**Kick-off: six-axis desktop arm with a soft, sensing hand**

A university group studies how soft fingers handle fragile things. It wants a six-axis table-top arm with three soft fingers and a depth camera at the wrist, for its own experiments and for partner labs. We will build 50 a year.

What the group needs:
- Reach of 400 mm from shoulder to wrist, with 0.6 kg held in the fingers on top of the hand's own weight.
- Every joint runs at 180°/s. Base and tool turn a full turn each way.
- The tool mount returns to within 0.5 mm.
- If power fails or the stop button is pressed, the arm holds its place.
- Fingers bend at least 80° inward, outward and sideways, and report their bending to the group's own 5 V board with 16 analogue inputs.
- Fingers wear. The whole set must come off with one hand tool, without disturbing the calibrated camera.

What it must fit:
- A plain lab table, by bench clamps or M6 bolts, within 180 × 220 mm, plugs included and cables aside.
- A 24 V bench supply, at 150 W in normal running.
- Tool mount to ISO 9409-1-50-4-M6, so that other tools can be fitted.
- The group's camera: 42 × 42 × 23 mm, 60 g, two M3 holes 20 mm apart in its back, cable at one edge.

One person carries the rig between rooms, so it stays under 11 kg. It works indoors, in dry air, beside people.

Parts and shop work should stay near €9,000 a rig. Our maker is a small precision-engineering shop. It has no money for steel dies, and two fitters build every rig, so joints should be assembled and tested on the bench before they go into the arm.

---

**What the shoulder has to hold**

The worst pose is level and stretched. I make the upper arm 200 mm long and the forearm 227.6 mm, set off by 87 mm at the elbow. The wrist centre is then 200 + √(87² + 227.6²) = 444 mm from the shoulder. My mass budget in kg, times the lever in metres, is: upper arm 1.0 × 0.10, elbow 1.8 × 0.22, forearm 1.35 × 0.36, wrist 1.1 × 0.45, flange 0.2 × 0.49, hand 0.65 × 0.60, payload 0.6 × 0.655. That is 2.36 kg m, or 23.1 N m at J2. The same sum gives about 11 N m at J3 and 2.4 N m at the wrist.

A return within 0.5 mm at the flange, 505 mm out, allows 1 mrad, or 3.4 arcminutes. A small planetary gearbox with 5 arcminutes of backlash uses that up in one joint, so I take strain wave reducers at 100:1. J1 and J2 get size 17 with a long cup, rated 24 N m. J3 gets the flat size 17, at 16 N m. J4 to J6 get size 14, at 5.4 N m. At 180°/s the motors turn at 3000 rpm. The large motor gives 0.37 N m, and 0.37 × 100 × 0.7 = 26 N m covers J2. The small one, at 0.25 N m, gives 17.5 N m and serves the other four.

**One cartridge, six times**

Two fitters cannot build six different joints inside castings. Each joint is therefore a cartridge with reducer, motor, brake, encoder and drive board on one axis, tested on the bench; only J5 has its reducer apart from the motor. Its halves are tested singly, and a jig that runs them together with the belt is still to be worked out. Casings, motor plates and output flanges are turned from 6061-T6. The shafts are hardened 42CrMo4, ground on all their seats.

A full turn each way rules out wires looped round the joints, and slip rings in six places cost too much. So every shaft is hollow, and a separate tube of 8 mm bore keeps the wires off it. Supply, brake rail and RS-485 lie in a row 7.2 mm wide and run from board to board.

Spring-applied brakes of 0.5 N m hold 50 N m at J1 and J2; 0.32 N m holds 32 N m at the others.

The next link hides the flange's screws once it is on, so it needs a joint that closes from outside. Two 7075 half clamps wedge the link's rim on to the flange's rim. Two M3 screws at 2 kN squeeze the ring with 2π × 2 = 12.6 kN, and the flange's 20° flank, after friction, turns that into about 19 kN along the axis. The joint opens at about 19 kN × 26.5 mm / 2 = 250 N m, and friction alone carries about 75 N m, against a 50 N m peak. A dowel sets the angle. Slit nylon bands cover the clamps.

**Links without dies**

The six large structural parts are hollow and curved. Milled from billet, the bent ones, such as the upper arm, would have to be split and bolted; die casting needs steel tools. Sand casting in A356 needs only patterns and core boxes, and 50 sets a year suit it. It asks for walls of 3.3 mm or more, and for thicker rings where the cartridges screw in. Only seats, necks, joining faces and holes are machined. The forearm's cover and the base's rear cover are sintered nylon.

A separate controller box would take more bench, so controller and computer sit in the base. The base stands on an 8 mm plate, whose ends reach 28 mm beyond the foot on each side for clamps or M6 bolts.

**A wrist too thin for its motor**

Beside the wrist the forearm is about 43 mm thick. A small cartridge is about 75 mm long from output to plugs. Placed there it would stick out by some 30 mm, so the J5 motor lies across the forearm's barrel, 95 mm up, and a belt joins it to a reducer at the wrist. Behind the reducer the belt would pull 5.4 N m / 12.7 mm = 425 N. In front of it the pull is about 6 N, or 21 N at the 19 N m peak. I take a 6 mm belt of 2 mm pitch, whose rating must be checked against that peak. The motor shifts 0.45 mm each way to tension it.

**Fingers that bend two ways**

Air-driven fingers need a compressor and valves, and a simple one bends only one way. I use cast silicone fingers with four tendons each and two small servos, one for curl and one for sway. Opposite tendons share a spool. A bend of 90° takes π/2 × 7.85 = 12.3 mm of tendon, plus 0.3 mm as the finger shortens. At 3.75 mm winding radius that is 193° of spool. A nylon spine keeps the finger's length, so one side pays out what the other takes in. With the current limited to 0.5 A a servo gives 0.26 N m, or 70 N in the tendon. If the silicone is near 1 MPa, bending mid-finger takes about 0.23 N m, and the tendon gives 70 N × 7.85 mm = 0.55 N m, or 0.40 N m in a long hold at the servo's rated 0.19 N m.

Four conductive rubber cords per finger make twelve signals; six per finger would need 18 inputs. Housings, palm and hub are printed in PETG, since they will change with the experiments.

The camera's bracket and the palm stay on the flange under four M6 screws. The hub with all three fingers hangs on one central shoulder screw, reached between the fingers with a 4 mm key. Disc springs press the printed parts together with 700 N and follow them as they creep. The fingers stand at 60°, 180° and 300°, which leaves the gap at 0° to the camera.

**Building and opening it**

The arm goes together from the base outward. The fitter plugs a cartridge to the lead hanging out of its link, seats it on its dowel, drives eight screws and fits the output flange. Then he pushes on the next link, closes the two half clamps and springs the band over. Elbow and wrist get their cartridges on the bench and go on whole, and the wrist is screwed to the forearm. Service runs backwards, one joint at a time. The hand's own cables run outside, the servos' under a strap on the forearm, so that a finger can be changed without opening the arm.

**Against the brief**

- Payload: at rest J2 carries 23.1 of 24 N m as drawn, or 23.4 with the payload's centre right at the fingertips. The 0.6 N m left is 0.6 / (9.81 × 0.444) = 0.14 kg at the wrist; whether the cable coil and the changes to J5 asked for below stay within it is to be checked. The masses are budgeted, so the payload isn't shown until the parts are weighed. Acceleration there draws on the 50 N m peak, so the stretched pose is not for fast cycles. The fingers' grip on 0.6 kg is to be tested.
- Reach: met, 444 mm against 400.
- Speed: the motors are rated for it; to be tested under load. J2 alone swings the load at π × 0.655 = 2.1 m/s, beside people, so a scanner must stop the arm before anyone comes within reach. Work beside people is missed until its type, place and distance are worked out.
- Return within 0.5 mm: to be tested.
- Full turns: the bare arm's base and tool joints have them, at ±360°; how long the wires in their tubes bear that twist is to be tested. Missed with the hand wired up, because its outside cables have slack only for work over the table. They need guided coils at base and wrist with slack for a full turn each way, still to be worked out.
- Holding on a stop: met at rest, 50 N m against 23.1 at J2 and 32 against 11 at J3. J5's brake acts through the belt, so a broken belt frees the wrist, and there the need is missed; that brake must move to the reducer's input shaft, with an encoder there that closes it when the belt breaks. This widens the forearm by at least 14 mm, 11 for the brake and 3 for the encoder's ring, and its way past the upper arm is to be checked. Stopping distance is to be tested. The servos' supply bypasses the stop button, since without it the fingers may let go. At a stop each servo holds its last angle, and the hand's program sends no new one until the arm is reset. In a power cut the fingers may still let go; that is missed until a small battery for the servos is worked out.
- Finger bend: the spools allow 90°; to be tested.
- Sensing: 12 of 16 inputs are used; how well the cords report a bend is to be tested.
- Finger change: met with one key. The leads are unplugged by hand.
- Table: met for the arm, 154 × 186 mm of the 180 × 220 allowed, with its power and terminal plugs, clamped or bolted. A network cable's plug reaches further back and is to be tested. The sensors' resistors sit on a board of 68 × 23 mm that plugs on to the group's own, as a breadboard would lie beside the arm, outside the space allowed.
- Supply: met in voltage, as arm and hand both run on 24 V. The servos need 5 V at up to 4 A, and a second supply would miss the brief, so a 24-to-5 V converter sits on one end of the base's plate, between the M6 holes, with 39 mm left on each side of it for a clamp. It takes 5 × 4 / 0.9 = 22 W at 90% efficiency, which leaves the arm 128 of the 150 W. The controller holds the arm's average to that in normal running, which is to be tested.
- Tool mount: the screw circle, pin and 31.5 mm recess are met. The 63 mm step is only 1.5 mm high, so tools should centre in the recess. The group must be asked whether any of its tools centres on the step, which would then have to be higher.
- Camera: it fits, on a head of 46 × 42 mm with two M3 screws 20 mm apart, and the bracket has a slot for its plug beside that head. Its printed arm sags about 0.8 mm, which changes with the hand's attitude; the effect on calibration is to be tested.
- Mass: met as drawn, about 9.7 kg. Whether the scanner and the other additions stay within the 1.3 kg left is to be checked.
- Dry indoor air: met, as the castings are painted and nothing has to be sealed against water.
- Cost: not costed. Sand casting, one repeated cartridge, two motor sizes and a printed hand serve it. The scanner works against it and must be priced first.

Other weak spots remain. No joint has a hard stop; the controller alone keeps the ranges. Stops that leave those ranges free must be worked out. The tool flange meets the forearm at about 120.5°, so J5's range is set to ±118°, which leaves 2.5° for the bare arm. With the hand on, the camera's bracket meets the forearm's band at about 106° in the pose drawn, and J6 shifts that angle; a lower limit for the hand must be worked out before first power. The brakes of J4 to J6 slip only at 32 N m, above their reducers' 19 N m peak, so a hard knock on the parked arm can overload those gears. These joints need weaker brakes, which slip below 19 N m at the joint; the load asks only 2.4 N m there.

The scanner, the guided coils, the hard stops, the weaker brakes, the move of J5's brake with its encoder, and the servos' battery aren't in the model that follows; all of them hold up its release.

design.py (build123d, millimetres) builds the pieces and their assembly, and ends with product, the parts list, where each made piece names the folder of its shop programs. Its other words: bodies: what moves as one, the first standing still; joins: how the copies of a body hold; joints: a tree, each at 0 in the pose drawn; couples: gears, screws, belts and cables; cables: drawn only; order: each copy with the way it comes from, and how far; show: about six seconds of the product at work; stands: false if it is held, hung or bolted down; mounted: what a wall, door or bench holds; beside: lies by the product; yearly: how many are made in a year; spec: the ratings, loads, sizes and flows of such a product; drives: what moves each axis; tools: tool points with their payload; tolerances: datums, sizes and fits that matter, by piece. Part 1 of 5:

FILE: design.py
"""Six-axis desktop arm with a three-finger soft hand and a wrist camera."""
import functools
import math
from collections import namedtuple

from build123d import *


# ---- Axes
SHOULDER_HEIGHT, UPPER_ARM, ELBOW_OFFSET, FOREARM, WRIST = 243.5, 200, 87, 227.6, 61.5
POSE = (3.8, -21.1, 28.5, -15, -15.7, 19)  # J1 to J6 from the arm's zero: upper arm upright, forearm and flange down
LIMITS = ((-360, 360), (-150, 150), (-3.5, 300), (-360, 360), (-118, 118), (-360, 360))
RATIO, JOINT_SPEED = 100, 180

# ---- Holes
M2_CLEAR, M3_CLEAR, M3_HEAD_ROOM, M3_DEPTH = 2.4, 3.4, 6, 6.5
HAND_SCREW_D, PILOT_20, PILOT_29 = 2, 1.6, 2.3  # pilots for thread-forming screws of 2 and 2.9
LEAD_IN, FIT, PRESS = 0.5, 0.04, 0.02  # chamfer at every seat; play of a pilot, taken off the shaft; interference of a press fit
DOWEL_D, DOWEL_L, DOWEL_HOLE, DOWEL_DEPTH = 3, 8, 3.1, 5  # a dowel stands half out of its seat; what it clocks is turned against it before the screws are tightened

# ---- Joint cartridge; z runs to the output, from the face on which it sits in its link
# Motor stack, length of the brake, seat to output flange, flexspline diameter; then the output screws: circle, thread, hole, counterbore, and the level of their heads
Size = namedtuple("Size", "name stack brake reach cup pcd screw hole head_room grip")
LARGE, SMALL = Size("Large", 12, 15, 38, 43, 38, 4, 4.5, 7.5, 5), Size("Small", 8, 11, 26, 35.5, 40, 3, M3_CLEAR, M3_HEAD_ROOM, 5.7)
MEDIUM = LARGE._replace(name="Medium", stack=SMALL.stack, brake=SMALL.brake, reach=30)  # J3: the small motor, a flat reducer of the large size, and the large flange
FLANGE_D, MOUNT_PCD, CASING_D, CASING_RELIEF_D, STATOR_D, ROTOR_D = 70, 64, 56, 53.6, 50, 30
CASING_FLANGE, PLATE_TOP, GEAR_FLANGE_TOP, BOSS_D, BOSS_TOP = 5, 8, 15, 44, 12
MOUNT_ANGLES, TIE_ANGLES, SEAT_DOWEL_ANGLE = [22.5 + 45 * k for k in range(8)], (0, 180), 90
BEARING_BORE, BEARING_D, BEARING_W, BEARING_LIP_D, FRONT_BEARING, BEARING_PRESS = 17, 26, 5, 22, 1, 0.01
PLATE_BACK, SEAT_BOSS_D, SEAT_LIP_D, SEAT_LIP = 3, 31, 24, 1  # the front bearing's boss reaches in between the end turns
PLATE_POCKET_D, PLATE_POCKET = 45, 3  # round that boss, to save weight
CLIP_AT, CLIP_T, CLIP_SLOT, CLIP_W, CLIP_GAP, BORE_GROOVE_D, SHAFT_GROOVE_D = FRONT_BEARING + BEARING_W, 1.2, 1.3, 1.75, 3, 26.8, 16.4  # snap rings SB 26 and SW 17
SEAL_D, SEAL_W, SEAL_AT, RING_BORE, RING_CORD, RING_AT = 28, 4, 8, BOSS_D - 2, 1, 9.9
SHAFT_BORE, ROTOR_BORE, NOSE_D, NOSE_FLATS, FLAT_PLAY, NOSE_FROM, NOSE_TO, NOSE_PRESS = 11, 20, 15, 13.6, 0.12, 12.5, 18.5, 0.03
STACK_TOP, END_TURNS = -1.5, 3.5
FLOOR, BACK = -6, -12.5  # casing's floor and its back, each less the stack
TAIL_L, BOARD_GAP, TUBE_TAIL = 4, 7, 9.3  # how far the shaft's end, the board and the cable tube's end lie behind the brake
WAVE_WASHER_T, BRAKE_D, BRAKE_PCD, BRAKE_GRIP, BRAKE_ANGLES = 0.5, 39, 33, 8.5, (60, 180, 300)
PILLAR_PCD, PILLAR_ANGLES, LEAD_HOLE_D, LEAD_R, MOTOR_PLUG_ANGLE, BRAKE_PLUG_ANGLE = 46, (0, 120, 240), 4, 22, 180, 300
GROMMET_BORE, GROMMET_RIM_D, GROMMET_RIM = 3.2, 4.8, 0.8
BOARD_D, BOARD_BORE, BOARD_T, BUS_PLUG_R = 54, 12, 1.6, 14
BUS_PLUG, MOTOR_PLUG, BRAKE_PLUG, COMPUTER_PLUG, DUMP_PLUG = (14, 5.5, 8), (4.6, 12, 9), (4.5, 6, 6), (12.4, 5.8, 7), (7.4, 4.6, 9)
COUPLING, COUPLING_R, BRIDGE_COUPLING_AT = (14, 16, 5.5), 14.5, 70
ENCODER_BORE, ENCODER_D, ENCODER_W, HEAD_R, HEAD_SIZE, COUNTER_SIZE = 13, 24, 3, 12.5, (11, 12, 2.5), (5, 12, 5.5)
GEAR_NOSE_D, OUTPUT_D, OUTPUT_W, OUTPUT_PILOT = 57, 48, 7.5, 1
OUTPUT_ANGLES, OUTPUT_DOWEL_ANGLE = [30 + 60 * k for k in range(6)], 180
OUTPUT_T, OUTPUT_RECESS_D, OUTPUT_RECESS_AT, PLUG_WAY_D = 11.5, 28, 4, 16  # the spigot ends more than 1.5 diameters beyond the neck's dowel
TUBE_D, TUBE_BORE, TUBE_SEAT_D, TUBE_SEAT_L = 10, 8, 10.1, 3.5
TUBE_COLLAR_D, TUBE_COLLAR_T, TUBE_COLLAR_SEAT_D, TUBE_COLLAR_SUNK = 14, 1.2, 14.3, 0.1  # a cartridge's tube stops on its collar, just under the reducer's face
TUBE_BEARING_D, TUBE_BEARING_W, TUBE_BEARING_AT, HUB_D = 15, 4, NOSE_TO + 0.5, 18
GUIDE_RIM_D, GUIDE_RIM, GUIDE_L, GUIDE_LIP_D, GUIDE_LIP, GUIDE_PRESS = 13.6, 1, 4.5, 7.6, 2, 0.08

# ---- Tool board: it stands behind the J6 drive board, on its last bus plug and two pillars, and clears its capacitors and the bus's wires
TOOL_BOARD_OUTLINE, TOOL_BOARD_R = [(-8, 23.4), (-14, 23.4), (-22, 14), (-22, -14), (-14, -23.4), (-8, -23.4), (-8, -17.6), (19, -17.6), (19, -7.5), (-8, -7.5)], 1
TOOL_PLUG, TOOL_PLUG_AT, TOOL_WIRE_D, TOOL_COUPLING_D, TOOL_COUPLING_L, TOOL_LOOP_R = (10, 7.6, 4.8), (13, -12.5), 1.1, 6.5, 14, 6.5

# ---- Neck joint: two half clamps wedge a link's rim on to the rim of its output flange; z = 0 is the flange's inner face
NECK_L, NECK_BORE, NECK_ROOT_D, NECK_WALL, RIM_D, RIM_FACE, RIM_T, RIM_FLANK = 10, 48, 53, 4.5, 57.4, 4.6, 2.8, 20
KEY_AT, KEY_R, KEY_SLOT, KEY_SLOT_DEPTH = 6.6, 26.4, 3.06, 3.8  # a dowel stands radially in the flange's spigot, in a slot of the rim
CLAMP_D, CLAMP_Z, CLAMP_PLAY, CLAMP_GAP, CLAMP_SCREW_R, CLAMP_LUG, CLAMP_THREAD = 71.8, (-0.8, 9.8), 0.6, 2.5, 32.4, 3, 6.5
RIM_SCATTER = 0.03  # on each rim and on the groove: 0.09 together, of the 0.22 that the clamps' play takes up
CLAMP_MIDDLE = sum(CLAMP_Z) / 2

# ---- Tool flange, ISO 9409-1-50-4-M6: it centres by the 31.5 H7 recess, which the standard prefers; the rim runs up to the tool, so the 63 step is short
TOOL_D, TOOL_T, TOOL_SKIRT, TOOL_SKIRT_D, TOOL_COLLAR, TOOL_COLLAR_D = 75, 10, 9.2, 70.6, 2.5, 58
TOOL_PCD, TOOL_ANGLES, TOOL_PILOT_D, TOOL_PILOT_H, TOOL_RECESS_D, TOOL_RECESS, TOOL_PIN_D, TOOL_PIN_DEPTH = 50, (45, 135, 225, 315), 63, 1.5, 31.5, 6, 6, 6.8
PORT_ANGLE, PORT_AT, PORT_D, PORT_DEPTH, PORT_WAY_D, PORT_WAY_L, WIRE_WAY = 120, 3, 8, 6, 4, 13.5, (23.5, 5)  # the M8 socket in the rim, and the way to it

# ---- Where the cartridges sit, and where the next link's neck starts, each in its own link
ALONG_Y, DOWN = Rot(-90, 0, 0), Rot(180, 0, 0)
J1_SEAMS, J2_SEAMS, J3_SEAMS, J4_SEAMS, J5_SEAM, J6_SEAM, SEAM_GAP = (132.5, 171.5), (30, 53, 84), (41, 62), (-34, -85), 44, -42, 0.3
J1_SEAT, J2_SEAT, J3_SEAT = J1_SEAMS[1] - NECK_L - LARGE.reach, J2_SEAMS[2] - NECK_L - LARGE.reach, J3_SEAMS[1] - NECK_L - MEDIUM.reach
J4_SEAT, J5_SEAT, J5_MOTOR_SEAT = J4_SEAMS[1] + NECK_L + SMALL.reach, 37, 48
J6_SEAT, BELT_CENTRES = TOOL_T + SMALL.reach - WRIST, 95
SEATS = [Pos(0, 0, J1_SEAT), Pos(0, J2_SEAT, 0) * ALONG_Y, Pos(0, J3_SEAT, 0) * ALONG_Y, Pos(ELBOW_OFFSET, 0, J4_SEAT) * DOWN,
         Pos(0, J5_MOTOR_SEAT, BELT_CENTRES) * ALONG_Y, Pos(0, 0, J6_SEAT) * DOWN]
NECKS = [Pos(0, 0, J1_SEAT + LARGE.reach - SHOULDER_HEIGHT), Pos(0, J2_SEAT + LARGE.reach, 0) * ALONG_Y, Pos(0, J3_SEAT + MEDIUM.reach, UPPER_ARM) * ALONG_Y,
         Pos(0, 0, FOREARM + J4_SEAT - SMALL.reach) * DOWN, None, Pos(0, 0, TOOL_T) * DOWN]
PITCH_SEAT = Pos(0, J5_SEAT, 0) * ALONG_Y
WRIST_SEAT = PITCH_SEAT * Rot(0, 0, 180)  # its dowel lies away from the J6 cartridge
SEAT_D, SEAT_RING = 70.2, 8
COLLAR_D, SMALL_COLLAR_D, BAND_D, ARM_BAND_D, SMALL_BAND_D, BAND_T, BAND_SLIT, BAND_GRIP = 75.2, 72.8, 78, 77, 75.6, 1.4, 0.4, 0.4
J1_COLLAR_H, J2_COLLAR_H, J4_COLLAR_H, PIP_D, PIP_H, PIP_AT, PIP_HOLE, BAND_RIB_AT = 20, 16.5, 15, 2.8, 1.4, 7, 2, 4
TICK_SIZE, BASE_TICK, FOREARM_TICK = (1.2, 6, 0.4), (3, 32), (-28, 14)  # zero marks: width, length, depth; angle and level on the band

# ---- J5: belt of 2 mm pitch (GT2), 135 teeth, on two pulleys of 40
# Its reducer is as long as those of J4 and J6, and has an input shaft in two bearings: one in the output ring, one in a cover at its back
PITCH_FLANGE_T, PITCH_REACH, PITCH_ANGLES = GEAR_FLANGE_TOP - PLATE_TOP, SMALL.reach - PLATE_TOP, (0, 45, 135, 180, 225, 315)
PITCH_SKIRT_D, PITCH_SKIRT_H, PITCH_NOSE_ROOM_D, PITCH_RELIEF_D, PITCH_RELIEF = 71, 12, 58, 80, 0.1
PITCH_THROAT_D, PITCH_THROAT_L, PITCH_RING, PITCH_SCREW = 40, 13.5, 6.5, (3, 8)
PITCH_BEARINGS_AT, PITCH_BACK, PITCH_TUBE_AT, PITCH_TUBE_SEAT = (-1, 12), -5, -3.5, 2
BUSH_D, BUSH_L, BUSH_RIM_D, BUSH_RIM = 9, 1.4, 11, 0.8
PITCH_HUB_REACH, SET_SCREW_AT = 2, 1.3  # the driven pulley's hub reaches down into the web, and its set screw lies just above the seam
PULLEY_TEETH, PULLEY_D, PULLEY_RIM_D, PULLEY_HUB_D, PULLEY_HUB, PULLEY_RIM, PULLEY_FACE, BELT_W, BELT_T = 40, 24.95, 30, 22, 3, 0.6, 7, 6, 1.4
PULLEY_Y, COVER_SEAM, COVER_WALL = J5_MOTOR_SEAT + NOSE_FROM, 60, 2.5
# The motor is held by M2.5 screws in its M3 holes, so that it shifts 0.45 each way, with its cable tube, to tension the belt; they stand clear of the belt's runs
MOTOR_ROOM_D, MOTOR_BORE, MOTOR_SCREW, MOTOR_WASHER = FLANGE_D + 1.2, CASING_D + 1.2, (2.5, 7.5), (2.7, 6, 0, 0.5)
MOTOR_SCREW_ANGLES = [MOUNT_ANGLES[k] for k in (0, 3, 4, 7)]
BRIDGE_Y, BRIDGE_T, BRIDGE_W, BRIDGE_POST, BRIDGE_PITCH, BRIDGE_GRIP, PITCH_TUBE_L = 72.7, 2.5, 18, (14, 20), 11, 11, 38.5
BRIDGE_HOLE_D, BRIDGE_EYE_D = 16, 21  # round the collar of the motor's tube
COVER_SCREW_X, COVER_GRIP, COVER_BOSS_D, COVER_SPIGOT = 23, 9, 7, 1.5
STRAP_AT, STRAP_TILT, STRAP_W, STRAP_T = (0, 43, 44.5), -20, 10, 1

# ---- Links. A row is one control section: inner point (y, z), outer point (y, z), half width, fullness of the inner and the outer half
SHOULDER_END, FOREARM_END = J1_SEAMS[1] - SHOULDER_HEIGHT, FOREARM + J4_SEAMS[1]
SHOULDER_ROWS = [(39, SHOULDER_END, -39, SHOULDER_END, 39), (39, -64, -39, -62, 39), (36, -50, -39, -35, 39), (30, -43, -38, 2, 39), (28, -40, -30, 30, 39),
                 (28, -39, 0, 38, 39), (29, -39, 21, 39, 39), (J2_SEAMS[0], -39, J2_SEAMS[0], 39, 39)]
UPPER_ARM_ROWS = [(J2_SEAMS[2], 38.5, J2_SEAMS[2], -38.5, 38.5), (86, 38.5, 92, -38.5, 38.5), (90, 39, 116, -39, 38), (94, 43, 142, -20, 38), (95, 52, 150, 18, 37.5),
                  (96, 78, 152, 70, 36.5), (95, 122, 152, 130, 37), (93, 148, 148, 181, 37.5), (91, 158, 141, 223, 38), (84, 161, 112, 241, 38),
                  (71, 161.5, 79, 238.5, 38.5), (J3_SEAMS[1], 161.5, J3_SEAMS[1], 238.5, 38.5)]
FOREARM_ROWS = [(-37.8, FOREARM_END, 37.8, FOREARM_END, 37.8), (-37.8, 132, 37.8, 140, 37.8), (-40, 110, 50, 140, 38, 2.3, 2.6), (-41, 81, 66, 136, 39, 2.6, 3.5),
                (-31, 56, 77, 119, 40, 2.5, 3.6), (2, 56, 87, 101, 39.5, 2.8, 3.1), (34, 56, 87, 82, 38, 2.8, 2.4), (43, 50, 86, 54, 37.5, 2.8, 2.1),
                (43, 44, 87, 20, 37.5, 2.6, 2.1), (43, 40, 85, -19, 37.5, 2.2, 2.1), (43, 38, 69, -37.5, 37.5), (43.6, 37.5, 53, -37.5, 37.5),
                (J5_SEAM + SEAM_GAP, 37.5, J5_SEAM + SEAM_GAP, -37.5, 37.5)]
WRIST_ROWS = [(37.5, J6_SEAM, -37.5, J6_SEAM, 37.5), (37.5, -41, -37.5, -30, 37.5), (37.6, -39, -41, 8, 37.5, 2, 2.3), (38, -38, -40, 41, 37.5, 2, 2.3),
              (39, -37.6, 1, 45, 37.5, 2, 2.1), (41, -37.5, 30, 37.5, 37.5), (J5_SEAM - SEAM_GAP, -37.5, J5_SEAM - SEAM_GAP, 37.5, 37.5)]
# The elbow turns twice. Upright sections: inner (x, y), outer (x, y), z from and to; then sections across: inner (x, z), outer (x, z), y from and to
ELBOW_UPRIGHT = [(39, J3_SEAMS[0], -39, J3_SEAMS[0], -39, 39), (39, 39, -39, 28, -39, 39), (39, 36, -42, -8, -41, 40, 2.1), (40, 34, -40, -50, -45, 38, 2.3),
                 (42, 33, 1, -50, -43, 36, 2.4), (45, 33, 38, -38, -27, 33, 2.2)]
ELBOW_ACROSS = [(48, -28, 71, 33, -36, 35), (49, -30, 115, 28, -39, 38), (49, -32, 128, 0, -39, 38.5), (49.2, -33, 124.8, -24, -37.8, 37.8),
                (49.2, J4_SEAMS[0], 124.8, J4_SEAMS[0], -37.8, 37.8)]
# Walls, row by row, measured in the section: inner side, outer side, flanks. They come to 3.3 or more square to the skin
EVEN, FULL, MOUTH = (3.5, 3.5, 3.5), (4, 4, 3.5), (6, 6, 6)
WALLS = {"shoulder": (MOUTH, (3, 3, 3), (7, 4.5, 3.5), (8, 5, 3.5), FULL, EVEN, (3, 3, 3), MOUTH),
         "upper arm": (MOUTH, (3.5, 3.5, 3), EVEN, FULL, FULL, EVEN, EVEN, FULL, (3.5, 4, 3.5), EVEN, (3.5, 3.5, 3), MOUTH),
         "elbow": ((4, 4, 4), (4, 4, 4), (4.5, 4, 4), FULL, (5, 4, 4), (4, 4, 4), EVEN, (3.5, 3.5, 4), EVEN, EVEN, MOUTH),
         "forearm": (MOUTH, (4, 7, 3.5), (4, 9.5, 4), (3.5, 7.5, 3.5), (5.5, 4, 3.5), (7.5, 4.5, 3.5), (6.5, 4.5, 3), *[FULL] * 6),
         "wrist": (FULL,) * 7}

# ---- Base
PLATE_SIZE, PLATE_R, PLATE_HOLES, PLATE_HOLE_D = (128, 186, 8), 10, (92, 158), 6.6
FOOT_FRONT, FOOT_REAR, FOOT_W, FOOT_T, FOOT_R, FOOT_BOLTS, FOOT_HOLE_D = 65, -75, 130, 7, 8, 114, 5.5
BODY_R, BODY_H, FLARE_R, FLARE_H, COLUMN_R, COLUMN_ROOT, BASE_WALL = 54, 72, 64, 26, 39, 4, 3.5
FLARE_ROOM, FLARE_ROOM_ARC, FLOOR_BOSS_W = [(57, FOOT_T, 1.5), (55, 11), (53.5, 16)], 250, 10  # the core follows the flare, (r, z), but for the bosses of the floor's screws
BOX_W, BOX_REAR, BOX_WINDOW = 102, -55, (92, 14, 67)  # the window behind the cover: width, z from and to
REAR_COVER_D, REAR_COVER_W, REAR_COVER_Z, REAR_COVER_WALL = 19, 104, (8, 75), 2.4
REAR_SCREWS, REAR_BOSS_D, REAR_GRIP = [(y, z) for y in (-45, 45) for z in (16, 64)], 9, 6
FLOOR_T, FLOOR_D, FLOOR_RECESS, FLOOR_PCD, FLOOR_ANGLES = 1.5, 116, 4, 106, (45, 135, 225, 315)
COMPUTER_SIZE, COMPUTER_HOLES, STANDOFF_D, STANDOFF_L = (56, 66, 1.6), (49, 58), 4.2, 8
CONTROLLER_BUS_AT, COMPUTER_PLUG_AT, DUMP_PLUG_AT = (-22, 56.5), (-26, 42), (-27.3, 63)
DUMP_SIZE, DUMP_AT, DUMP_HOLE_AT = (15.8, 20.7, 5), (38, 0), 5  # the braking resistor, TO-247, lies on the floor
CUT_OUT_SIZE, CUT_OUT_AT, CUT_OUT_LUG = (8, 11, 4), -4.5, 0.5  # its thermal cut-out lies on it, under the same nut
CONTROLLER_SIZE, CONTROLLER_Z, CONTROLLER_STAND, CONTROLLER_HOLES = (78, 54), 40, 8, (70, 46)
# Sockets in the rear cover: (y, z) of the middle, width, height, and how far they stand out
TERMINALS, TERMINAL_SIZE = [(8.5, 37), (8.5, 51)], (43.5, 10, 15)
INLET_AT, INLET_SIZE, NETWORK_AT, NETWORK_SIZE = (16, 22), (12, 12, 6), (-23, 22), (16.5, 17, 9)

# ---- Hand; z = 0 is the tool flange's face. A finger module has its origin on the finger's axis, x pointing outward
FINGER_R, FINGER_ANGLES, SERVO_SIDES = 36, (60, 180, 300), (1, -1, -1)
BRACKET_T, BRACKET_W, BRACKET_REACH, BRACKET_TILT, BRACKET_HEAD, BRACKET_SLOT = 4, 30, 131, 32, (46, 42), (26, 17.5)
PALM_T, PALM_GRIP, HUB_DEPTH, MODULE_SCREW_Z = 8, 1.6, 22, -21
HUB_HOLE_D, HUB_DOWEL_PCD = 8.4, 24
MODULE_DOWEL_PITCH, MODULE_DOWEL_Z = 12, -27.5  # a module's two dowels keep two diameters from the hub's edges and from its insert
# The hub's shoulder screw seats on its nut, at 2.5 N m. Three disc springs then press hub and palm together with 700 N, which is 7 MPa under the nut
HUB_SHOULDER, HUB_THREAD, HUB_HEAD, HUB_NUT_FLATS, HUB_NUT_H, HUB_NUT_RIM = (8, 30), (6, 11), (13, 5.5), 10, 6, (14.2, 2)
HUB_WASHER, HUB_SPRINGS, SPRING_BORE, SPRING_T, SPRING_STACK = (8.4, 16, 0, 1.6), 3, 8.2, 0.9, 3.2
SLEEVE_BORE, SLEEVE_D, SLEEVE_HOLE_D, SLEEVE_RIM_D, SLEEVE_RIM = 6.4, 8, 8.2, 10.4, 0.4
SLEEVE_SQUEEZE = 0.2  # the steel sleeves are so much shorter than bracket and palm: the screws squeeze the plastic by that, and no further
BACK_PAD_T, THREADING_SLOT, THREADING_Y = 2.5, (5, 18), 8.5
MODULE_W, MODULE_WALL, MODULE_TOP, MODULE_BOTTOM, SIDE_TOP, FRONT_TOP, NOTCH = 38, 2.5, -BRACKET_T - PALM_T, -81, -19, -35, (20, -51)
PAD_T, SIDE_SPOOL_Z, FRONT_SPOOL_Z, HORN_ROOM_D, SLOT_SIZE, SLOT_X, SLOT_Z = 3, -33, -62, 16.6, (4, 18), 10.5, -66
TIE_SLOT, FRONT_TIE_Z, SIDE_TIE_Z = (7, 2), -77, -51
CRADLE_W, CRADLE_FLOOR, LEG_IN, LEG_OUT, LEG_SHOULDER, EAR_R, EAR_Z, HUMP_Z = 32.6, 6, 11, 15, -46, 9, -24, (-52, -46)
GUIDE_X, GUIDE_Y, SWAY_GUIDE, LEAD_WAY_D, CRADLE_SCREW_Y, LEAD_GAP = 8, 9, 2.5, 2, 4, 5
EYELET_BORE, EYELET_D, EYELET_HOLE_D, LINER_D, LINER_BORE = 1.2, 3, 3.2, 2, 1.2
SPINE_D, SPINE_BORE, SPINE_WASHER = 3, 1.5, (2.2, 5, 0, 0.3)
ROOT_W, ROOT_T, ROOT_PLATE_T, PEG_D, PEG_AT, PEG_L = 34, 3, 2, 3, 13, 8
ROOT_D, TIP_D, FINGER_L, TIP_CAP_D, TIP_CAP_SKIRT = 29, 17, 95, 18, 3
TIP_CAP_BORE_L, TIP_CAP_DEPTH, TIP_CAP_FLOOR_D = 6, 8.5, 10
TENDON_D, KNOT_D, KNOT_HOLE_D, FERRULE_D, FERRULE_L, FERRULE_COVER = 0.5, 1.5, 1.2, 2.5, 5, 1
ADJUSTER_D, ADJUSTER_L, ADJUSTER_BORE, ADJUSTER_HEAD, ADJUSTER_OUT = 2, 3, 0.8, (3, 1.2), 0.8  # head: across flats, height; the gap under it is set from 0 to 1.6
CORD_D, CORD_ROOT_R, CORD_TIP_R, ANCHOR_D, ANCHOR_PITCH, ANCHOR_T, ANCHOR_STEM = 2, 10.5, 5.2, 15, 0.75, 3, (5, 8)
SPOOL_D, SPOOL_PLAY, SPOOL_FLANGE_T, SPOOL_HOLE_D, SPOOL_L = 7, 0.4, 1.4, 2.2, 37.8
CHEEK_D, CHEEK_SPAN, SPOOL_GROOVE_W = 8, (3.6, 34.5), 2.5
SERVO_SIZE, SERVO_AXIS, SERVO_HOLES, SERVO_GRIP, HORN_D, HORN_T, HORN_PCD = (34, 20, 23), 9.5, [(7.5, 8), (-22.5, -8)], 20, 16, 3, 12
SERVO_PLUG, SERVO_PLUG_AT, SERVO_SEAMS = (9.5, 3.8, 7), (-10, 8.1, -19.5), (-6, -15)
CAMERA_W, CAMERA_D, CAMERA_R, CAMERA_SCREWS, CAMERA_LENSES = 42, 23, 7, 20, 18
FINGER_BEND, FINGER_PIVOT, FINGER_SQUEEZE = 90, 0.4, 0.3  # degrees at the tip; the share of its length about which a bent finger's tip turns; what its spine then shortens

# ---- Sensor electronics on the table (x, y, turn), the adapter that hangs in the servo cable, and the converter on the mounting plate
MEGA_AT, MEGA_SIZE = (-116, 105, 18), (102, 53, 1.6)
ADAPTER_AT, ADAPTER_SIZE, ADAPTER_TILT = (-64, -75, 271), (18, 15, 48), -16
CONVERTER_AT, CONVERTER_SIZE, CONVERTER_TERMINAL, CONVERTER_RECESS = (-21, -79.5), (27, 12, 46), (12, 10, 4), 4
USB_SOCKET, CAMERA_PLUG_Z, MEGA_USB_Y, MEGA_JACK_Y = (16, 12, 12.5), -8, -11, 19
# Moulding and metal shell of the plugs: USB 3 Micro-B at the camera, Micro-B at the adapter, type B at the sensors' board
Usb = namedtuple("Usb", "body nose")
CAMERA_USB, ADAPTER_USB, MEGA_USB = Usb((7, 16, 22), (1.85, 12.25, 5.4)), Usb((7, 11, 20), (1.8, 6.85, 5.4)), Usb((10.5, 12, 26), (7.3, 8, 8.9))
PIN_PITCH, PIN_HOLE, JUMPER_PLUG, HEADER_H = 2.54, (0.9, 0.9, 6), (2.5, 2.5, 14), 8.5
LEAD_D, JUMPER_D, LEAD_COUPLING, COUPLINGS_AT, COUPLING_TILT = 0.6, 1.3, (2.5, 2.5, 28), (-16, -45, 160), -120  # the fingers' leads meet their jumpers in front of the base
TIE_PAD, TIE_BORE, TIE_BAND, TIE_HEAD, TIE_TAIL = (12, 12, 3), 5, (2.5, 1), 4, 6  # the tie that holds those leads on a servo
# The Mega 2560's headers, in pitches from its middle. Those of 8 ways: A15 to A8, A7 to A0, power, and two of digital pins
HEADERS, LONG_HEADER, DOUBLE_HEADER = [(-12.5, 9.5), (-3.5, 9.5), (5.5, 9.5), (-10.5, -9.5), (-1.5, -9.5)], (8.1, -9.5), (-17.5, -1)
# The sensors' board stands on the headers of A0 to A15 and of power: its middle, its size, and the height of its pin strips; then the fingers' socket and the row of resistors, in pitches
SENSOR_BOARD_AT, SENSOR_BOARD_SIZE, PIN_STRIP_T, LEAD_SOCKET, RESISTOR_ROW = (-8.9, 15.2), (68, 23, BOARD_T), 2.5, (-3.5, 2.5), 6

TABLE = Location()
BASE = Pos(0, 0, PLATE_SIZE[2]) * Rot(0, 0, 180)
SHOULDER = BASE * Pos(0, 0, SHOULDER_HEIGHT) * Rot(0, 0, POSE[0])
UPPER = SHOULDER * Rot(0, POSE[1], 0)
ELBOW = UPPER * Pos(0, 0, UPPER_ARM) * Rot(0, -POSE[2], 0)
FORE = ELBOW * Pos(ELBOW_OFFSET, 0, -FOREARM) * Rot(0, 0, -POSE[3])
PITCH = FORE * Rot(0, -POSE[4], 0)
HAND = PITCH * Pos(0, 0, -WRIST) * Rot(0, 0, -POSE[5])

ON_BOTTOM, ON_TOP = (Align.CENTER, Align.CENTER, Align.MIN), (Align.CENTER, Align.CENTER, Align.MAX)


# ---- Sketches and skins that several pieces use
def around(diameter, angles):
    return [(diameter / 2 * math.cos(math.radians(a)), diameter / 2 * math.sin(math.radians(a))) for a in angles]


def grid(width, height):
    return [(x * width / 2, y * height / 2) for x, y in ((-1, -1), (1, -1), (1, 1), (-1, 1))]


FLOOR_SCREWS, COMPUTER_POSTS = around(FLOOR_PCD, FLOOR_ANGLES), grid(*COMPUTER_HOLES)
CONTROLLER_POSTS = [(x, y + CONTROLLER_Z) for x, y in grid(*CONTROLLER_HOLES)]
SOCKETS = [(TERMINALS[0], TERMINAL_SIZE), (TERMINALS[1], TERMINAL_SIZE), (INLET_AT, INLET_SIZE), (NETWORK_AT, NETWORK_SIZE)]
BRIDGE_SCREWS = [(0, (side * BRIDGE_PITCH - BELT_CENTRES) / 2) for side in (1, -1)]  # on the cover's seam, where y is the forearm's -z
COVER_SCREWS = [(side * COVER_SCREW_X, -BELT_CENTRES / 2) for side in (1, -1)]
SEAT_DOWEL, DUMP_SCREW = around(MOUNT_PCD, [SEAT_DOWEL_ANGLE]), [(DUMP_AT[0], DUMP_AT[1] + DUMP_HOLE_AT)]
KEY = Pos(KEY_R, 0, KEY_AT) * Rot(0, 90, 0)  # the outer end of the neck's dowel; z points outward
HALVES, CLAMP_SCREW = [Rot(0, 0, 0), Rot(0, 0, 180)], Pos(CLAMP_SCREW_R, CLAMP_GAP / 2 + CLAMP_LUG, CLAMP_MIDDLE) * ALONG_Y
PORT = Rot(0, 0, PORT_ANGLE) * Pos(TOOL_D / 2, 0, PORT_AT) * Rot(0, 90, 0)
CRADLE_SCREWS = [(side * CRADLE_SCREW_Y, MODULE_BOTTOM + CRADLE_FLOOR / 2) for side in (1, -1)]


def behind_brake(size, distance):
    """The level in a cartridge of what lies behind its brake."""
    return BACK - size.stack - size.brake - distance


def pillar_length(size):
    return size.brake + BOARD_GAP


def output_screws_at(size):
    return around(size.pcd, OUTPUT_ANGLES)


def output_dowel_at(size):
    return around(size.pcd, [OUTPUT_DOWEL_ANGLE])


def chamfered(points):
    """A closed outline of (r, z) corners; a third number is the chamfer at that corner."""
    out = []
    for before, here, after in zip(points[-1:] + points[:-1], points, points[1:] + points[:1]):
        if len(here) == 2:
            out.append(here)
            continue
        for other in (before, after):
            share = here[2] / math.dist(here[:2], other[:2])
            out.append((here[0] + (other[0] - here[0]) * share, here[1] + (other[1] - here[1]) * share))
    return out


def half_section(points):
    return Plane.XZ * Face(Wire.make_polygon(chamfered(points)))


def discs(points, diameter, z=0):
    return Sketch([Face(Wire.make_circle(diameter / 2, Plane((x, y, z)))) for x, y in points])


def flatted_bore(z):
    """The outline of a shaft's end, with its two flats."""
    with BuildSketch(Plane.XY.offset(z)) as bore:
        Circle(NOSE_D / 2)
        Rectangle(NOSE_D + 1, NOSE_FLATS, mode=Mode.INTERSECT)
    return bore.sketch


def flat_row(ay, az, by, bz, half, inner=2, outer=2):
    """A section as centre, two half axes and fullness (2 is an ellipse), for a link that is symmetric about x = 0."""
    return 0, (ay + by) / 2, (az + bz) / 2, 0, (ay - by) / 2, (az - bz) / 2, half, 0, 0, inner, outer


def upright_row(ax, ay, bx, by, z0, z1, outer=2):
    return (ax + bx) / 2, (ay + by) / 2, (z0 + z1) / 2, (ax - bx) / 2, (ay - by) / 2, 0, 0, 0, (z1 - z0) / 2, 2, outer


def across_row(ax, az, bx, bz, y0, y1):
    return (ax + bx) / 2, (y0 + y1) / 2, (az + bz) / 2, 0, (y1 - y0) / 2, 0, (bx - ax) / 2, 0, (bz - az) / 2, 2, 2


LINK_ROWS = {"shoulder": [flat_row(*r) for r in SHOULDER_ROWS], "upper arm": [flat_row(*r) for r in UPPER_ARM_ROWS],
             "elbow": [upright_row(*r) for r in ELBOW_UPRIGHT] + [across_row(*r) for r in ELBOW_ACROSS],
             "forearm": [flat_row(*r) for r in FOREARM_ROWS], "wrist": [flat_row(*r) for r in WRIST_ROWS]}
SECTION_POINTS, SECTION_STEP = 48, 4


def section_at(rows, t):
    """The outline at t (0 to 1) of the smooth body that the rows control, as a cubic B-spline does."""
    spans = len(rows) - 3
    knots, t = [0, 0, 0, *range(spans + 1), spans, spans, spans], t * spans
    first = min(int(t), spans - 1)
    mix = rows[first:first + 4]
    for level in (1, 2, 3):
        shares = [(t - knots[first + j + level]) / (knots[first + j + 4] - knots[first + j + level]) for j in range(4 - level)]
        mix = [[p + (q - p) * s for p, q in zip(a, b)] for a, b, s in zip(mix, mix[1:], shares)]
    row, points = mix[0], []
    for u, v in around(2, [360 * k / SECTION_POINTS for k in range(SECTION_POINTS)]):
        power = row[9] if u > 0 else row[10]
        points.append(Vector(row[:3]) + (Vector(row[3:6]) * u + Vector(row[6:9]) * v) / (abs(u) ** power + abs(v) ** power) ** (1 / power))
    return points


def inset(row, inner, outer, flank):
    centre, across, side = Vector(row[:3]), Vector(row[3:6]), Vector(row[6:9])
    return (*(centre + across.normalized() * (outer - inner) / 2), *(across - across.normalized() * (inner + outer) / 2), *(side - side.normalized() * flank), *row[9:])


def outlines(link, walls=0):
    """Outlines at even steps along a link, inside its skin by one wall, or by walls given row by row."""
    rows, fine = LINK_ROWS[link], 100
    rows = [inset(row, *(walls[k] if isinstance(walls, tuple) else [walls] * 3)) for k, row in enumerate(rows)]
    rings, run = [section_at(rows, k / fine) for k in range(fine + 1)], [0]
    for a, b in zip(rings, rings[1:]):
        run.append(run[-1] + sum((q - p).length for p, q in zip(a, b)) / SECTION_POINTS)
    count, out = round(run[-1] / SECTION_STEP), []
    for step in range(count + 1):
        s = run[-1] * step / count
        k = min(sum(r <= s for r in run) - 1, fine - 1)
        out.append(section_at(rows, min((k + (s - run[k]) / (run[k + 1] - run[k])) / fine, 1)))
    return out


def through(rings, tolerance):
    """One smooth face through closed rings of points."""
    return Face.make_surface_from_array_of_points([ring + ring[:1] for ring in rings], tol=tolerance, min_deg=3, max_deg=5)


def rims(face):
    return [Wire([edge]) for edge in face.edges() if (edge @ 0 - edge @ 1).length < 1e-5]


@functools.cache
def skin(link, walls=0):
    """A link's outer body, lofted through its outlines; with walls, the room inside it."""
    side = through(outlines(link, walls), 0.05)
    return Solid(Shell([side, *map(Face, rims(side))]))


def slab(x=(-200, 200), y=(-200, 200), z=(-300, 300)):
    return Solid.make_box(x[1] - x[0], y[1] - y[0], z[1] - z[0], Plane((x[0], y[0], z[0])))


def barrel(diameter, z0, z1):
    return Solid.make_cylinder(diameter / 2, z1 - z0, Plane((0, 0, z0)))


def drilled(diameter, depth):
    """A blind hole along -z, with the point that its drill leaves."""
    with BuildPart() as hole:
        revolve(half_section([(0, 0.5), (diameter / 2, 0.5), (diameter / 2, -depth), (0, -depth - 0.3 * diameter)]), Axis.Z)
    return hole.part


def seat_room(mouth, seat_d=SEAT_D, bore=CASING_D, depth=SEAT_RING + 4, angles=MOUNT_ANGLES, screw=(3, M3_DEPTH), dowel=True):
    """What is cut for a cartridge: counterbore from the mouth to the seat, pilot bore, tapped holes, and the seat of the dowel that clocks it."""
    with BuildPart() as room:
        revolve(half_section([(0, mouth + 1), (seat_d / 2 + 0.3, mouth + 1), (seat_d / 2 + 0.3, mouth), (seat_d / 2, mouth - 0.3), (seat_d / 2, 0),
                              (bore / 2, 0, LEAD_IN), (bore / 2, -depth), (0, -depth)]), Axis.Z)
        extrude(discs(around(MOUNT_PCD, angles), screw[0]), -screw[1])
        if dowel:
            extrude(discs(SEAT_DOWEL, DOWEL_D - PRESS), -DOWEL_DEPTH)
    return room.part


def neck(joint):
    """A link's end: the rim that the clamps grip, and the root behind it."""
    with BuildPart() as stub:
        revolve(half_section([(0, RIM_FACE), (RIM_D / 2, RIM_FACE), (RIM_D / 2, RIM_FACE + RIM_T), (NECK_ROOT_D / 2, RIM_FACE + RIM_T), (NECK_ROOT_D / 2, NECK_L), (0, NECK_L)]), Axis.Z)
    return NECKS[joint] * stub.part


def neck_bore(joint):
    """What is cut for an output flange: the bore for its spigot, and the slot for its dowel."""
    mouth, end = NECK_BORE / 2 + LEAD_IN, NECK_L + NECK_WALL + 1
    with BuildPart() as room:
        revolve(half_section([(0, 0), (mouth, 0), (mouth, RIM_FACE), (NECK_BORE / 2, RIM_FACE + LEAD_IN), (NECK_BORE / 2, end), (0, end)]), Axis.Z)
        add(slab((0, RIM_D), (-KEY_SLOT / 2, KEY_SLOT / 2), (0, RIM_FACE + KEY_SLOT_DEPTH)))
    return NECKS[joint] * room.part


def flank(r):
    """The level of the flange's sloping flank at a radius."""
    return RIM_FACE - RIM_T - (RIM_D / 2 - r) * math.tan(math.radians(RIM_FLANK))


CLAMP_LIP_R, CLAMP_GROOVE_R = NECK_ROOT_D / 2 + CLAMP_PLAY, RIM_D / 2 + CLAMP_PLAY
CLAMP_PROFILE = [(CLAMP_LIP_R, CLAMP_Z[1], 0.3), (CLAMP_D / 2, CLAMP_Z[1], 0.3), (CLAMP_D / 2, CLAMP_Z[0], 0.3), (CLAMP_LIP_R, CLAMP_Z[0]), (CLAMP_LIP_R, flank(CLAMP_LIP_R)),
                 (CLAMP_GROOVE_R, flank(CLAMP_GROOVE_R)), (CLAMP_GROOVE_R, RIM_FACE + RIM_T), (CLAMP_LIP_R, RIM_FACE + RIM_T)]


def make_neck_clamp():
    """One of two equal halves. Each screw pulls 2 kN, which presses the rims together with 19 kN: they open at 250 N m and slip at 75"""
    split_face = Pos(0, CLAMP_GAP / 2, CLAMP_MIDDLE) * ALONG_Y
    with BuildPart() as clamp:
        revolve(half_section(CLAMP_PROFILE), Axis.Z)
        split(bisect_by=Plane(split_face), keep=Keep.TOP)
        extrude(split_face * discs([(-CLAMP_SCREW_R, 0)], 3), CLAMP_THREAD, mode=Mode.SUBTRACT)  # M3
        extrude(split_face * discs([(CLAMP_SCREW_R, 0)], M3_CLEAR), CLAMP_LUG, mode=Mode.SUBTRACT)
        with BuildSketch(Plane(CLAMP_SCREW)):
            with Locations((M3_HEAD_ROOM / 2, 0)):
                SlotCenterToCenter(M3_HEAD_ROOM, M3_HEAD_ROOM)
        extrude(amount=CLAMP_D / 2, mode=Mode.SUBTRACT)
        add(pip_hole("Elbow band").moved(NECKS[2].inverse()), mode=Mode.SUBTRACT)
    return clamp.part


# ---- Bands: the link that each belongs to, its frame there, its seat's and its own diameter, its width, the level of its pip, and its zero mark
Band = namedtuple("Band", "link place seat outside width pip tick")


def arm_band(y0, y1, z):
    """The upper arm's bands sit on its clamps."""
    return Band("upper arm", Pos(0, y0, z) * ALONG_Y * Rot(0, 0, 90), CLAMP_D, ARM_BAND_D, y1 - y0, y1 - y0 - NECK_L + CLAMP_MIDDLE, None)


BANDS = {"Base band": Band("base", Pos(0, 0, J1_SEAMS[0]) * Rot(0, 0, 90), COLLAR_D, BAND_D, J1_SEAMS[1] - J1_SEAMS[0] - SEAM_GAP, PIP_AT, BASE_TICK),
         "Shoulder band": Band("shoulder", Pos(0, J2_SEAMS[0], 0) * ALONG_Y, COLLAR_D, BAND_D, J2_SEAMS[1] - J2_SEAMS[0] - SEAM_GAP, PIP_AT + 4, None),
         "Upper arm band": arm_band(J2_SEAMS[1], J2_SEAMS[2], 0), "Elbow band": arm_band(J3_SEAMS[0] + SEAM_GAP, J3_SEAMS[1], UPPER_ARM),
         "Forearm band": Band("elbow", Pos(ELBOW_OFFSET, 0, J4_SEAMS[0]) * DOWN * Rot(0, 0, -90), SMALL_COLLAR_D, SMALL_BAND_D, J4_SEAMS[0] - J4_SEAMS[1] - SEAM_GAP, PIP_AT, FOREARM_TICK)}


def pip_place(band):
    """Where a band's pip meets its seat; z points outward."""
    return Pos(band.seat / 2, 0, band.pip) * Rot(0, 90, 0)


def pip_hole(name):
    return BANDS[name].place * pip_place(BANDS[name]) * drilled(M3_CLEAR, PIP_HOLE)


def make_band(band):
    """A slit ring that springs round a joint and hides its screws. A pip keeps it from turning: it sits in a hole of the collar or of a clamp."""
    inside, outside, ribbed = (band.seat - BAND_GRIP) / 2, band.outside / 2, band.seat == CLAMP_D
    wall = outside - BAND_T if ribbed else inside
    with BuildPart() as ring:
        revolve(half_section([(wall, 0), (outside, 0, 0.2), (outside, band.width, 0.2), (wall, band.width)]), Axis.Z)
        for level in (band.pip - BAND_RIB_AT, band.pip + BAND_RIB_AT) if ribbed else ():  # they bear on the clamps
            add(make_ring(2 * inside, 2 * wall + 0.2, level - BAND_T / 2, level + BAND_T / 2))
        add(slab((-outside - 1, -inside + 1), (-BAND_SLIT / 2, BAND_SLIT / 2)), mode=Mode.SUBTRACT)
        add(pip_place(band) * barrel(PIP_D, -PIP_H, wall - inside + 0.5))
        if band.tick:
            with Locations(Rot(0, 0, band.tick[0]) * Pos(outside, 0, band.tick[1])):
                Box(2 * TICK_SIZE[2], *TICK_SIZE[:2], mode=Mode.SUBTRACT)
    return ring.part


# ---- Base
def make_mounting_plate():
    """It is bolted through its four outer holes, or clamped, to the table."""
    with BuildPart() as plate:
        with BuildSketch():
            RectangleRounded(*PLATE_SIZE[:2], PLATE_R)
        extrude(amount=PLATE_SIZE[2])
        chamfer(plate.edges().group_by(Axis.Z)[-1], 0.3)
        extrude(discs(grid(FOOT_BOLTS, FOOT_BOLTS), 5), PLATE_SIZE[2], mode=Mode.SUBTRACT)  # M5
        extrude(discs(grid(*PLATE_HOLES), PLATE_HOLE_D), PLATE_SIZE[2], mode=Mode.SUBTRACT)
    return plate.part

@functools.cache
def base_body():
    """Foot, flared drum, controller box and column, all drafted upward."""
    with BuildPart() as body:
        with BuildSketch():
            with Locations(((FOOT_FRONT + FOOT_REAR) / 2, 0)):
                RectangleRounded(FOOT_FRONT - FOOT_REAR, FOOT_W, FOOT_R)
        extrude(amount=FOOT_T, taper=2)
        fillet(body.edges().group_by(Axis.Z)[-1], 1)
        with BuildPart(mode=Mode.PRIVATE) as drum:
            with BuildSketch(Plane.XZ) as outline:
                with BuildLine():
                    wall = Polyline((FLARE_R - 0.5, FOOT_T), (FLARE_R - 0.5, FOOT_T - 1), (0, FOOT_T - 1), (0, BODY_H), (BODY_R, BODY_H), (BODY_R + 1.5, FLARE_H))
                    TangentArc(wall @ 1, wall @ 0, tangent=wall % 1)
                make_face()
                fillet(outline.vertices().group_by(Axis.Y)[-1].sort_by(Axis.X)[-1], 1.5)
            revolve(axis=Axis.Z)
            split(bisect_by=Plane.YZ.offset(BOX_REAR + 1))
        add(drum.part)
        with BuildSketch(Plane.YZ.offset(BOX_REAR)) as box:
            with Locations((0, FOOT_T - 1)):
                Trapezoid(BOX_W + 1.5, BODY_H - FOOT_T + 1, 88.8, align=(Align.CENTER, Align.MIN))
            fillet(box.vertices().group_by(Axis.Y)[-1], 1)
        extrude(amount=-BOX_REAR)
        with BuildSketch(Plane.XZ) as column:
            with BuildLine():
                wall = Polyline((COLUMN_R + 1.2 + COLUMN_ROOT, BODY_H), (0, BODY_H), (0, J1_SEAMS[0]), (COLUMN_R, J1_SEAMS[0]), (COLUMN_R + 1.2, BODY_H + COLUMN_ROOT))
                TangentArc(wall @ 1, wall @ 0, tangent=wall % 1)
            make_face()
        revolve(axis=Axis.Z)
    return body.part


@functools.cache
def base_room():
    """The hollow under deck and column, less the bosses for the floor and the rear cover"""
    deck, ring = BODY_H - BASE_WALL, J1_SEAT - SEAT_RING
    with BuildPart() as room:
        revolve(Rot(0, 0, -FLARE_ROOM_ARC / 2) * half_section([(BODY_R - 5, FLARE_H), (BODY_R - 5, FOOT_T), *FLARE_ROOM, (BODY_R - 2, FLARE_H)]), Axis.Z, FLARE_ROOM_ARC)
        add([Rot(0, 0, angle) * slab((0, FLARE_R), (-FLOOR_BOSS_W / 2, FLOOR_BOSS_W / 2)) for angle in FLOOR_ANGLES], mode=Mode.SUBTRACT)
        revolve(half_section([(0, 0), (BODY_R - 4, 0), (BODY_R - 4, FOOT_T), (BODY_R - 2, FLARE_H), (BODY_R - BASE_WALL, deck, 2), (COLUMN_R + 1.2 - BASE_WALL, deck, 2),
                              (COLUMN_R - BASE_WALL, ring - 7), (CASING_D / 2 + 1, ring), (0, ring)]), Axis.Z)
        with BuildSketch(Plane.YZ.offset(BOX_REAR + 6)):
            with Locations((0, FOOT_T)):
                Trapezoid(BOX_W + 1.5 - 2 * BASE_WALL, deck - FOOT_T, 88.8, align=(Align.CENTER, Align.MIN))
        extrude(amount=-BOX_REAR - 6)
        add(slab((BOX_REAR - 1, BOX_REAR + 7), (-BOX_WINDOW[0] / 2, BOX_WINDOW[0] / 2), BOX_WINDOW[1:]))
        for y, z in REAR_SCREWS:
            add(slab((BOX_REAR - 2, BOX_REAR + 10), sorted((math.copysign(abs(y) - REAR_BOSS_D / 2, y), 2 * y)),
                     (0, z + REAR_BOSS_D / 2) if z < BODY_H / 2 else (z - REAR_BOSS_D / 2, BODY_H)), mode=Mode.SUBTRACT)
    return room.part


def make_base():
    with BuildPart() as base:
        add(base_body())
        add(SEATS[0] * barrel(COLLAR_D, 0, J1_COLLAR_H))
        add([base_room(), SEATS[0] * seat_room(J1_COLLAR_H), pip_hole("Base band")], mode=Mode.SUBTRACT)
        extrude(discs([(0, 0)], FLOOR_D + 1), FLOOR_RECESS, mode=Mode.SUBTRACT)  # recess for the floor
        extrude(discs(FLOOR_SCREWS, 3, FLOOR_RECESS), M3_DEPTH, mode=Mode.SUBTRACT)
        extrude(discs(grid(FOOT_BOLTS, FOOT_BOLTS), FOOT_HOLE_D), FOOT_T, mode=Mode.SUBTRACT)
        extrude(Plane.YZ.offset(BOX_REAR) * discs(REAR_SCREWS, 3), M3_DEPTH, mode=Mode.SUBTRACT)
    return base.part


def make_floor():
    """Closes the base from below, carries the computer and cools the braking resistor"""
    with BuildPart() as floor:
        extrude(discs([(0, 0)], FLOOR_D), FLOOR_T)
        extrude(discs(FLOOR_SCREWS + DUMP_SCREW, M3_CLEAR), FLOOR_T, mode=Mode.SUBTRACT)
        extrude(discs(COMPUTER_POSTS, STANDOFF_D - PRESS), FLOOR_T, mode=Mode.SUBTRACT)
    return floor.part


def make_rear_cover():
    """x is the base's y, y its z."""
    low, high = REAR_COVER_Z
    with BuildPart() as cover:
        with BuildSketch():
            with Locations((0, (low + high) / 2)):
                RectangleRounded(REAR_COVER_W, high - low, 1.5)
        extrude(amount=REAR_COVER_D)
        fillet(cover.edges().group_by(Axis.Z)[0], 1)
        with BuildSketch(Plane.XY.offset(REAR_COVER_WALL)):
            with Locations((0, (low + high - 3) / 2)):
                RectangleRounded(REAR_COVER_W - 2 * REAR_COVER_WALL, high - low - 3 - 2 * REAR_COVER_WALL, 1)
        extrude(amount=REAR_COVER_D, mode=Mode.SUBTRACT)
        extrude(discs(REAR_SCREWS, REAR_BOSS_D + 1.4, 1), REAR_COVER_D - 1)
        extrude(discs(REAR_SCREWS, M3_CLEAR), REAR_COVER_D, mode=Mode.SUBTRACT)
        extrude(discs(REAR_SCREWS, M3_HEAD_ROOM + 0.4), REAR_COVER_D - REAR_GRIP, mode=Mode.SUBTRACT)
        extrude(discs(CONTROLLER_POSTS, 6, 1), CONTROLLER_STAND - 1)
        extrude(discs(CONTROLLER_POSTS, PILOT_29, 1), CONTROLLER_STAND, mode=Mode.SUBTRACT)
        with BuildSketch():
            for at, size in SOCKETS:
                with Locations(at):
                    Rectangle(size[0] + 0.8, size[1] + 0.8)
        extrude(amount=REAR_COVER_WALL, mode=Mode.SUBTRACT)
    return cover.part


def make_controller_board():
    with BuildPart() as board:
        with BuildSketch():
            RectangleRounded(*CONTROLLER_SIZE, 2)
        extrude(amount=BOARD_T)
        extrude(discs(grid(*CONTROLLER_HOLES), 3.2), BOARD_T, mode=Mode.SUBTRACT)
    return board.part


# ---- Links: sand castings, cored to an even wall
@functools.cache
def link_room(link):
    """The cored hollow, which stops short of the rings that take a cartridge's screws, and of the walls behind the necks"""
    rings = {"shoulder": [slab(z=(-100, SHOULDER_END + NECK_WALL)), slab(y=(J2_SEAT - SEAT_RING, 60), z=(-BAND_D / 2, 60))],
             "upper arm": [slab(y=(0, J2_SEAMS[2] + NECK_WALL), z=(-60, 60)), slab(y=(0, J3_SEAMS[1] + NECK_WALL))],
             "elbow": [slab(x=(-60, 39), y=(J3_SEAT - SEAT_RING, 60))], "forearm": [slab(y=(J5_MOTOR_SEAT - SEAT_RING, 120)), slab(z=(FOREARM_END - NECK_WALL, 200))],
             "wrist": [slab(z=(-60, J6_SEAT + SEAT_RING)), slab(y=(J5_SEAT - PITCH_RING, 60))]}
    with BuildPart() as room:
        add(skin(link, WALLS[link]))
        for ring in rings[link]:
            add(ring, mode=Mode.SUBTRACT)
    return room.part


def make_shoulder():
    with BuildPart() as shoulder:
        add([skin("shoulder"), neck(0), SEATS[1] * barrel(COLLAR_D, J2_SEAMS[0] - J2_SEAT, J2_COLLAR_H)])
        add(link_room("shoulder"), mode=Mode.SUBTRACT)
        add([neck_bore(0), SEATS[1] * seat_room(J2_COLLAR_H), pip_hole("Shoulder band")], mode=Mode.SUBTRACT)
    return shoulder.part


def make_upper_arm():
    with BuildPart() as arm:
        add([skin("upper arm"), neck(1), neck(2)])
        add(link_room("upper arm"), mode=Mode.SUBTRACT)
        add([neck_bore(1), neck_bore(2)], mode=Mode.SUBTRACT)
    return arm.part


def make_elbow():
    with BuildPart() as elbow:
        add([skin("elbow"), SEATS[3] * barrel(SMALL_COLLAR_D, J4_SEAT - J4_SEAMS[0], J4_COLLAR_H)])
        add(link_room("elbow"), mode=Mode.SUBTRACT)
        add([SEATS[2] * seat_room(J3_SEAMS[0] - J3_SEAT), SEATS[3] * seat_room(J4_COLLAR_H, depth=J4_SEAMS[0] - J4_SEAT + 1), pip_hole("Forearm band")], mode=Mode.SUBTRACT)
    return elbow.part


def make_forearm():
    on_seam, web = Pos(0, COVER_SEAM, 0) * ALONG_Y, PITCH_REACH + OUTPUT_PILOT
    with BuildPart() as forearm:
        add([skin("forearm"), neck(3)])
        split(bisect_by=Plane.XZ.offset(-COVER_SEAM), keep=Keep.TOP)
        add(link_room("forearm"), mode=Mode.SUBTRACT)
        add([neck_bore(3), SEATS[4] * seat_room(COVER_SEAM - J5_MOTOR_SEAT, MOTOR_ROOM_D, MOTOR_BORE, angles=MOTOR_SCREW_ANGLES, screw=MOTOR_SCREW, dowel=False)], mode=Mode.SUBTRACT)
        add(PITCH_SEAT * barrel(PITCH_RELIEF_D, 0, J5_SEAM + SEAM_GAP + PITCH_RELIEF - J5_SEAT), mode=Mode.SUBTRACT)  # the wrist's rim turns in this relief, 0.7 from its floor and 2.5 from its wall
        # room for the J5 reducer, whose output ring bolts to the web
        revolve(PITCH_SEAT * half_section([(0, 0), (PITCH_SKIRT_D / 2, 0), (PITCH_SKIRT_D / 2, PITCH_SKIRT_H), (PITCH_NOSE_ROOM_D / 2, PITCH_SKIRT_H),
                                           (PITCH_NOSE_ROOM_D / 2, PITCH_REACH), (OUTPUT_D / 2, PITCH_REACH, 0.3), (OUTPUT_D / 2, web), (PULLEY_HUB_D / 2 + 1, web),
                                           (PULLEY_HUB_D / 2 + 1, 30), (0, 30)]), Axis.Y, mode=Mode.SUBTRACT)
        extrude(on_seam * discs(output_screws_at(SMALL), M3_CLEAR), -6, mode=Mode.SUBTRACT)
        extrude(on_seam * discs(output_dowel_at(SMALL), DOWEL_HOLE), -6, mode=Mode.SUBTRACT)
        extrude(on_seam * discs(BRIDGE_SCREWS, 3), -M3_DEPTH, mode=Mode.SUBTRACT)
        extrude(on_seam * discs(COVER_SCREWS, COVER_BOSS_D + 1), -COVER_SPIGOT, mode=Mode.SUBTRACT)
        extrude(on_seam * discs(COVER_SCREWS, M3_CLEAR), -COVER_GRIP, mode=Mode.SUBTRACT)
        extrude(on_seam * discs(COVER_SCREWS, M3_HEAD_ROOM, -COVER_GRIP), -12, mode=Mode.SUBTRACT)
    return forearm.part


def make_forearm_cover():
    on_seam = Pos(0, COVER_SEAM, 0) * ALONG_Y
    with BuildPart() as cover:
        add(skin("forearm"))
        add(skin("forearm", COVER_WALL), mode=Mode.SUBTRACT)
        split(bisect_by=Plane.XZ.offset(-COVER_SEAM - 0.1), keep=Keep.BOTTOM)
        with BuildPart(mode=Mode.PRIVATE) as bosses:  # their ends sit in the casting's counterbores
            extrude(on_seam * discs(COVER_SCREWS, COVER_BOSS_D + 0.6, -COVER_SPIGOT), 30)
            add(skin("forearm", COVER_WALL / 2), mode=Mode.INTERSECT)
        add(bosses.part)
        extrude(on_seam * discs(COVER_SCREWS, PILOT_29, -COVER_SPIGOT), 11, mode=Mode.SUBTRACT)
    return cover.part


def make_wrist():
    with BuildPart() as wrist:
        add(skin("wrist"))
        add(link_room("wrist"), mode=Mode.SUBTRACT)
        add(SEATS[5] * seat_room(J6_SEAT - J6_SEAM), mode=Mode.SUBTRACT)
        add(WRIST_SEAT * seat_room(J5_SEAM - SEAM_GAP - J5_SEAT, FLANGE_D + FIT, PITCH_THROAT_D, PITCH_THROAT_L, PITCH_ANGLES, PITCH_SCREW), mode=Mode.SUBTRACT)
    return wrist.part


def make_strap():
    plane = Plane(Pos(STRAP_AT) * Rot(STRAP_TILT, 0, 0))

    def ring(level, rings):
        points = []
        for line in zip(*rings):
            heights = [(p - plane.origin).dot(plane.z_dir) - level for p in line]
            k = max(k for k, h in enumerate(heights) if h > 0) + 1
            points.append(line[k] + (line[k - 1] - line[k]) * (heights[k] / (heights[k] - heights[k - 1])))
        return points

    sides = [through([ring(STRAP_W * k / 6, rings) for k in range(-3, 4)], 0.05) for rings in (outlines("forearm", -STRAP_T), outlines("forearm"))]
    borders = [sorted(rims(side), key=lambda rim: (rim.center() - plane.origin).dot(plane.z_dir)) for side in sides]
    with BuildPart() as strap:
        add(Solid(Shell([*sides, *(Face(outer, [inner]) for outer, inner in zip(*borders))])))
    return strap.part


# ---- Joint cartridge: made pieces
def casing_profile(size):
    floor, back, step = FLOOR - size.stack, BACK - size.stack, STACK_TOP - size.stack
    return [(STATOR_D / 2, CASING_FLANGE, LEAD_IN), (FLANGE_D / 2, CASING_FLANGE, 0.3), (FLANGE_D / 2, 0, 0.3), ((CASING_D - FIT) / 2, 0), ((CASING_D - FIT) / 2, -3),
            (CASING_RELIEF_D / 2, -4), (CASING_RELIEF_D / 2, back, LEAD_IN), (BEARING_LIP_D / 2, back), (BEARING_LIP_D / 2, floor - BEARING_W - WAVE_WASHER_T),
            (BEARING_D / 2, floor - BEARING_W - WAVE_WASHER_T), (BEARING_D / 2, floor, LEAD_IN), (STATOR_D / 2 - 0.5, floor), (STATOR_D / 2 - 0.5, step), (STATOR_D / 2, step)]
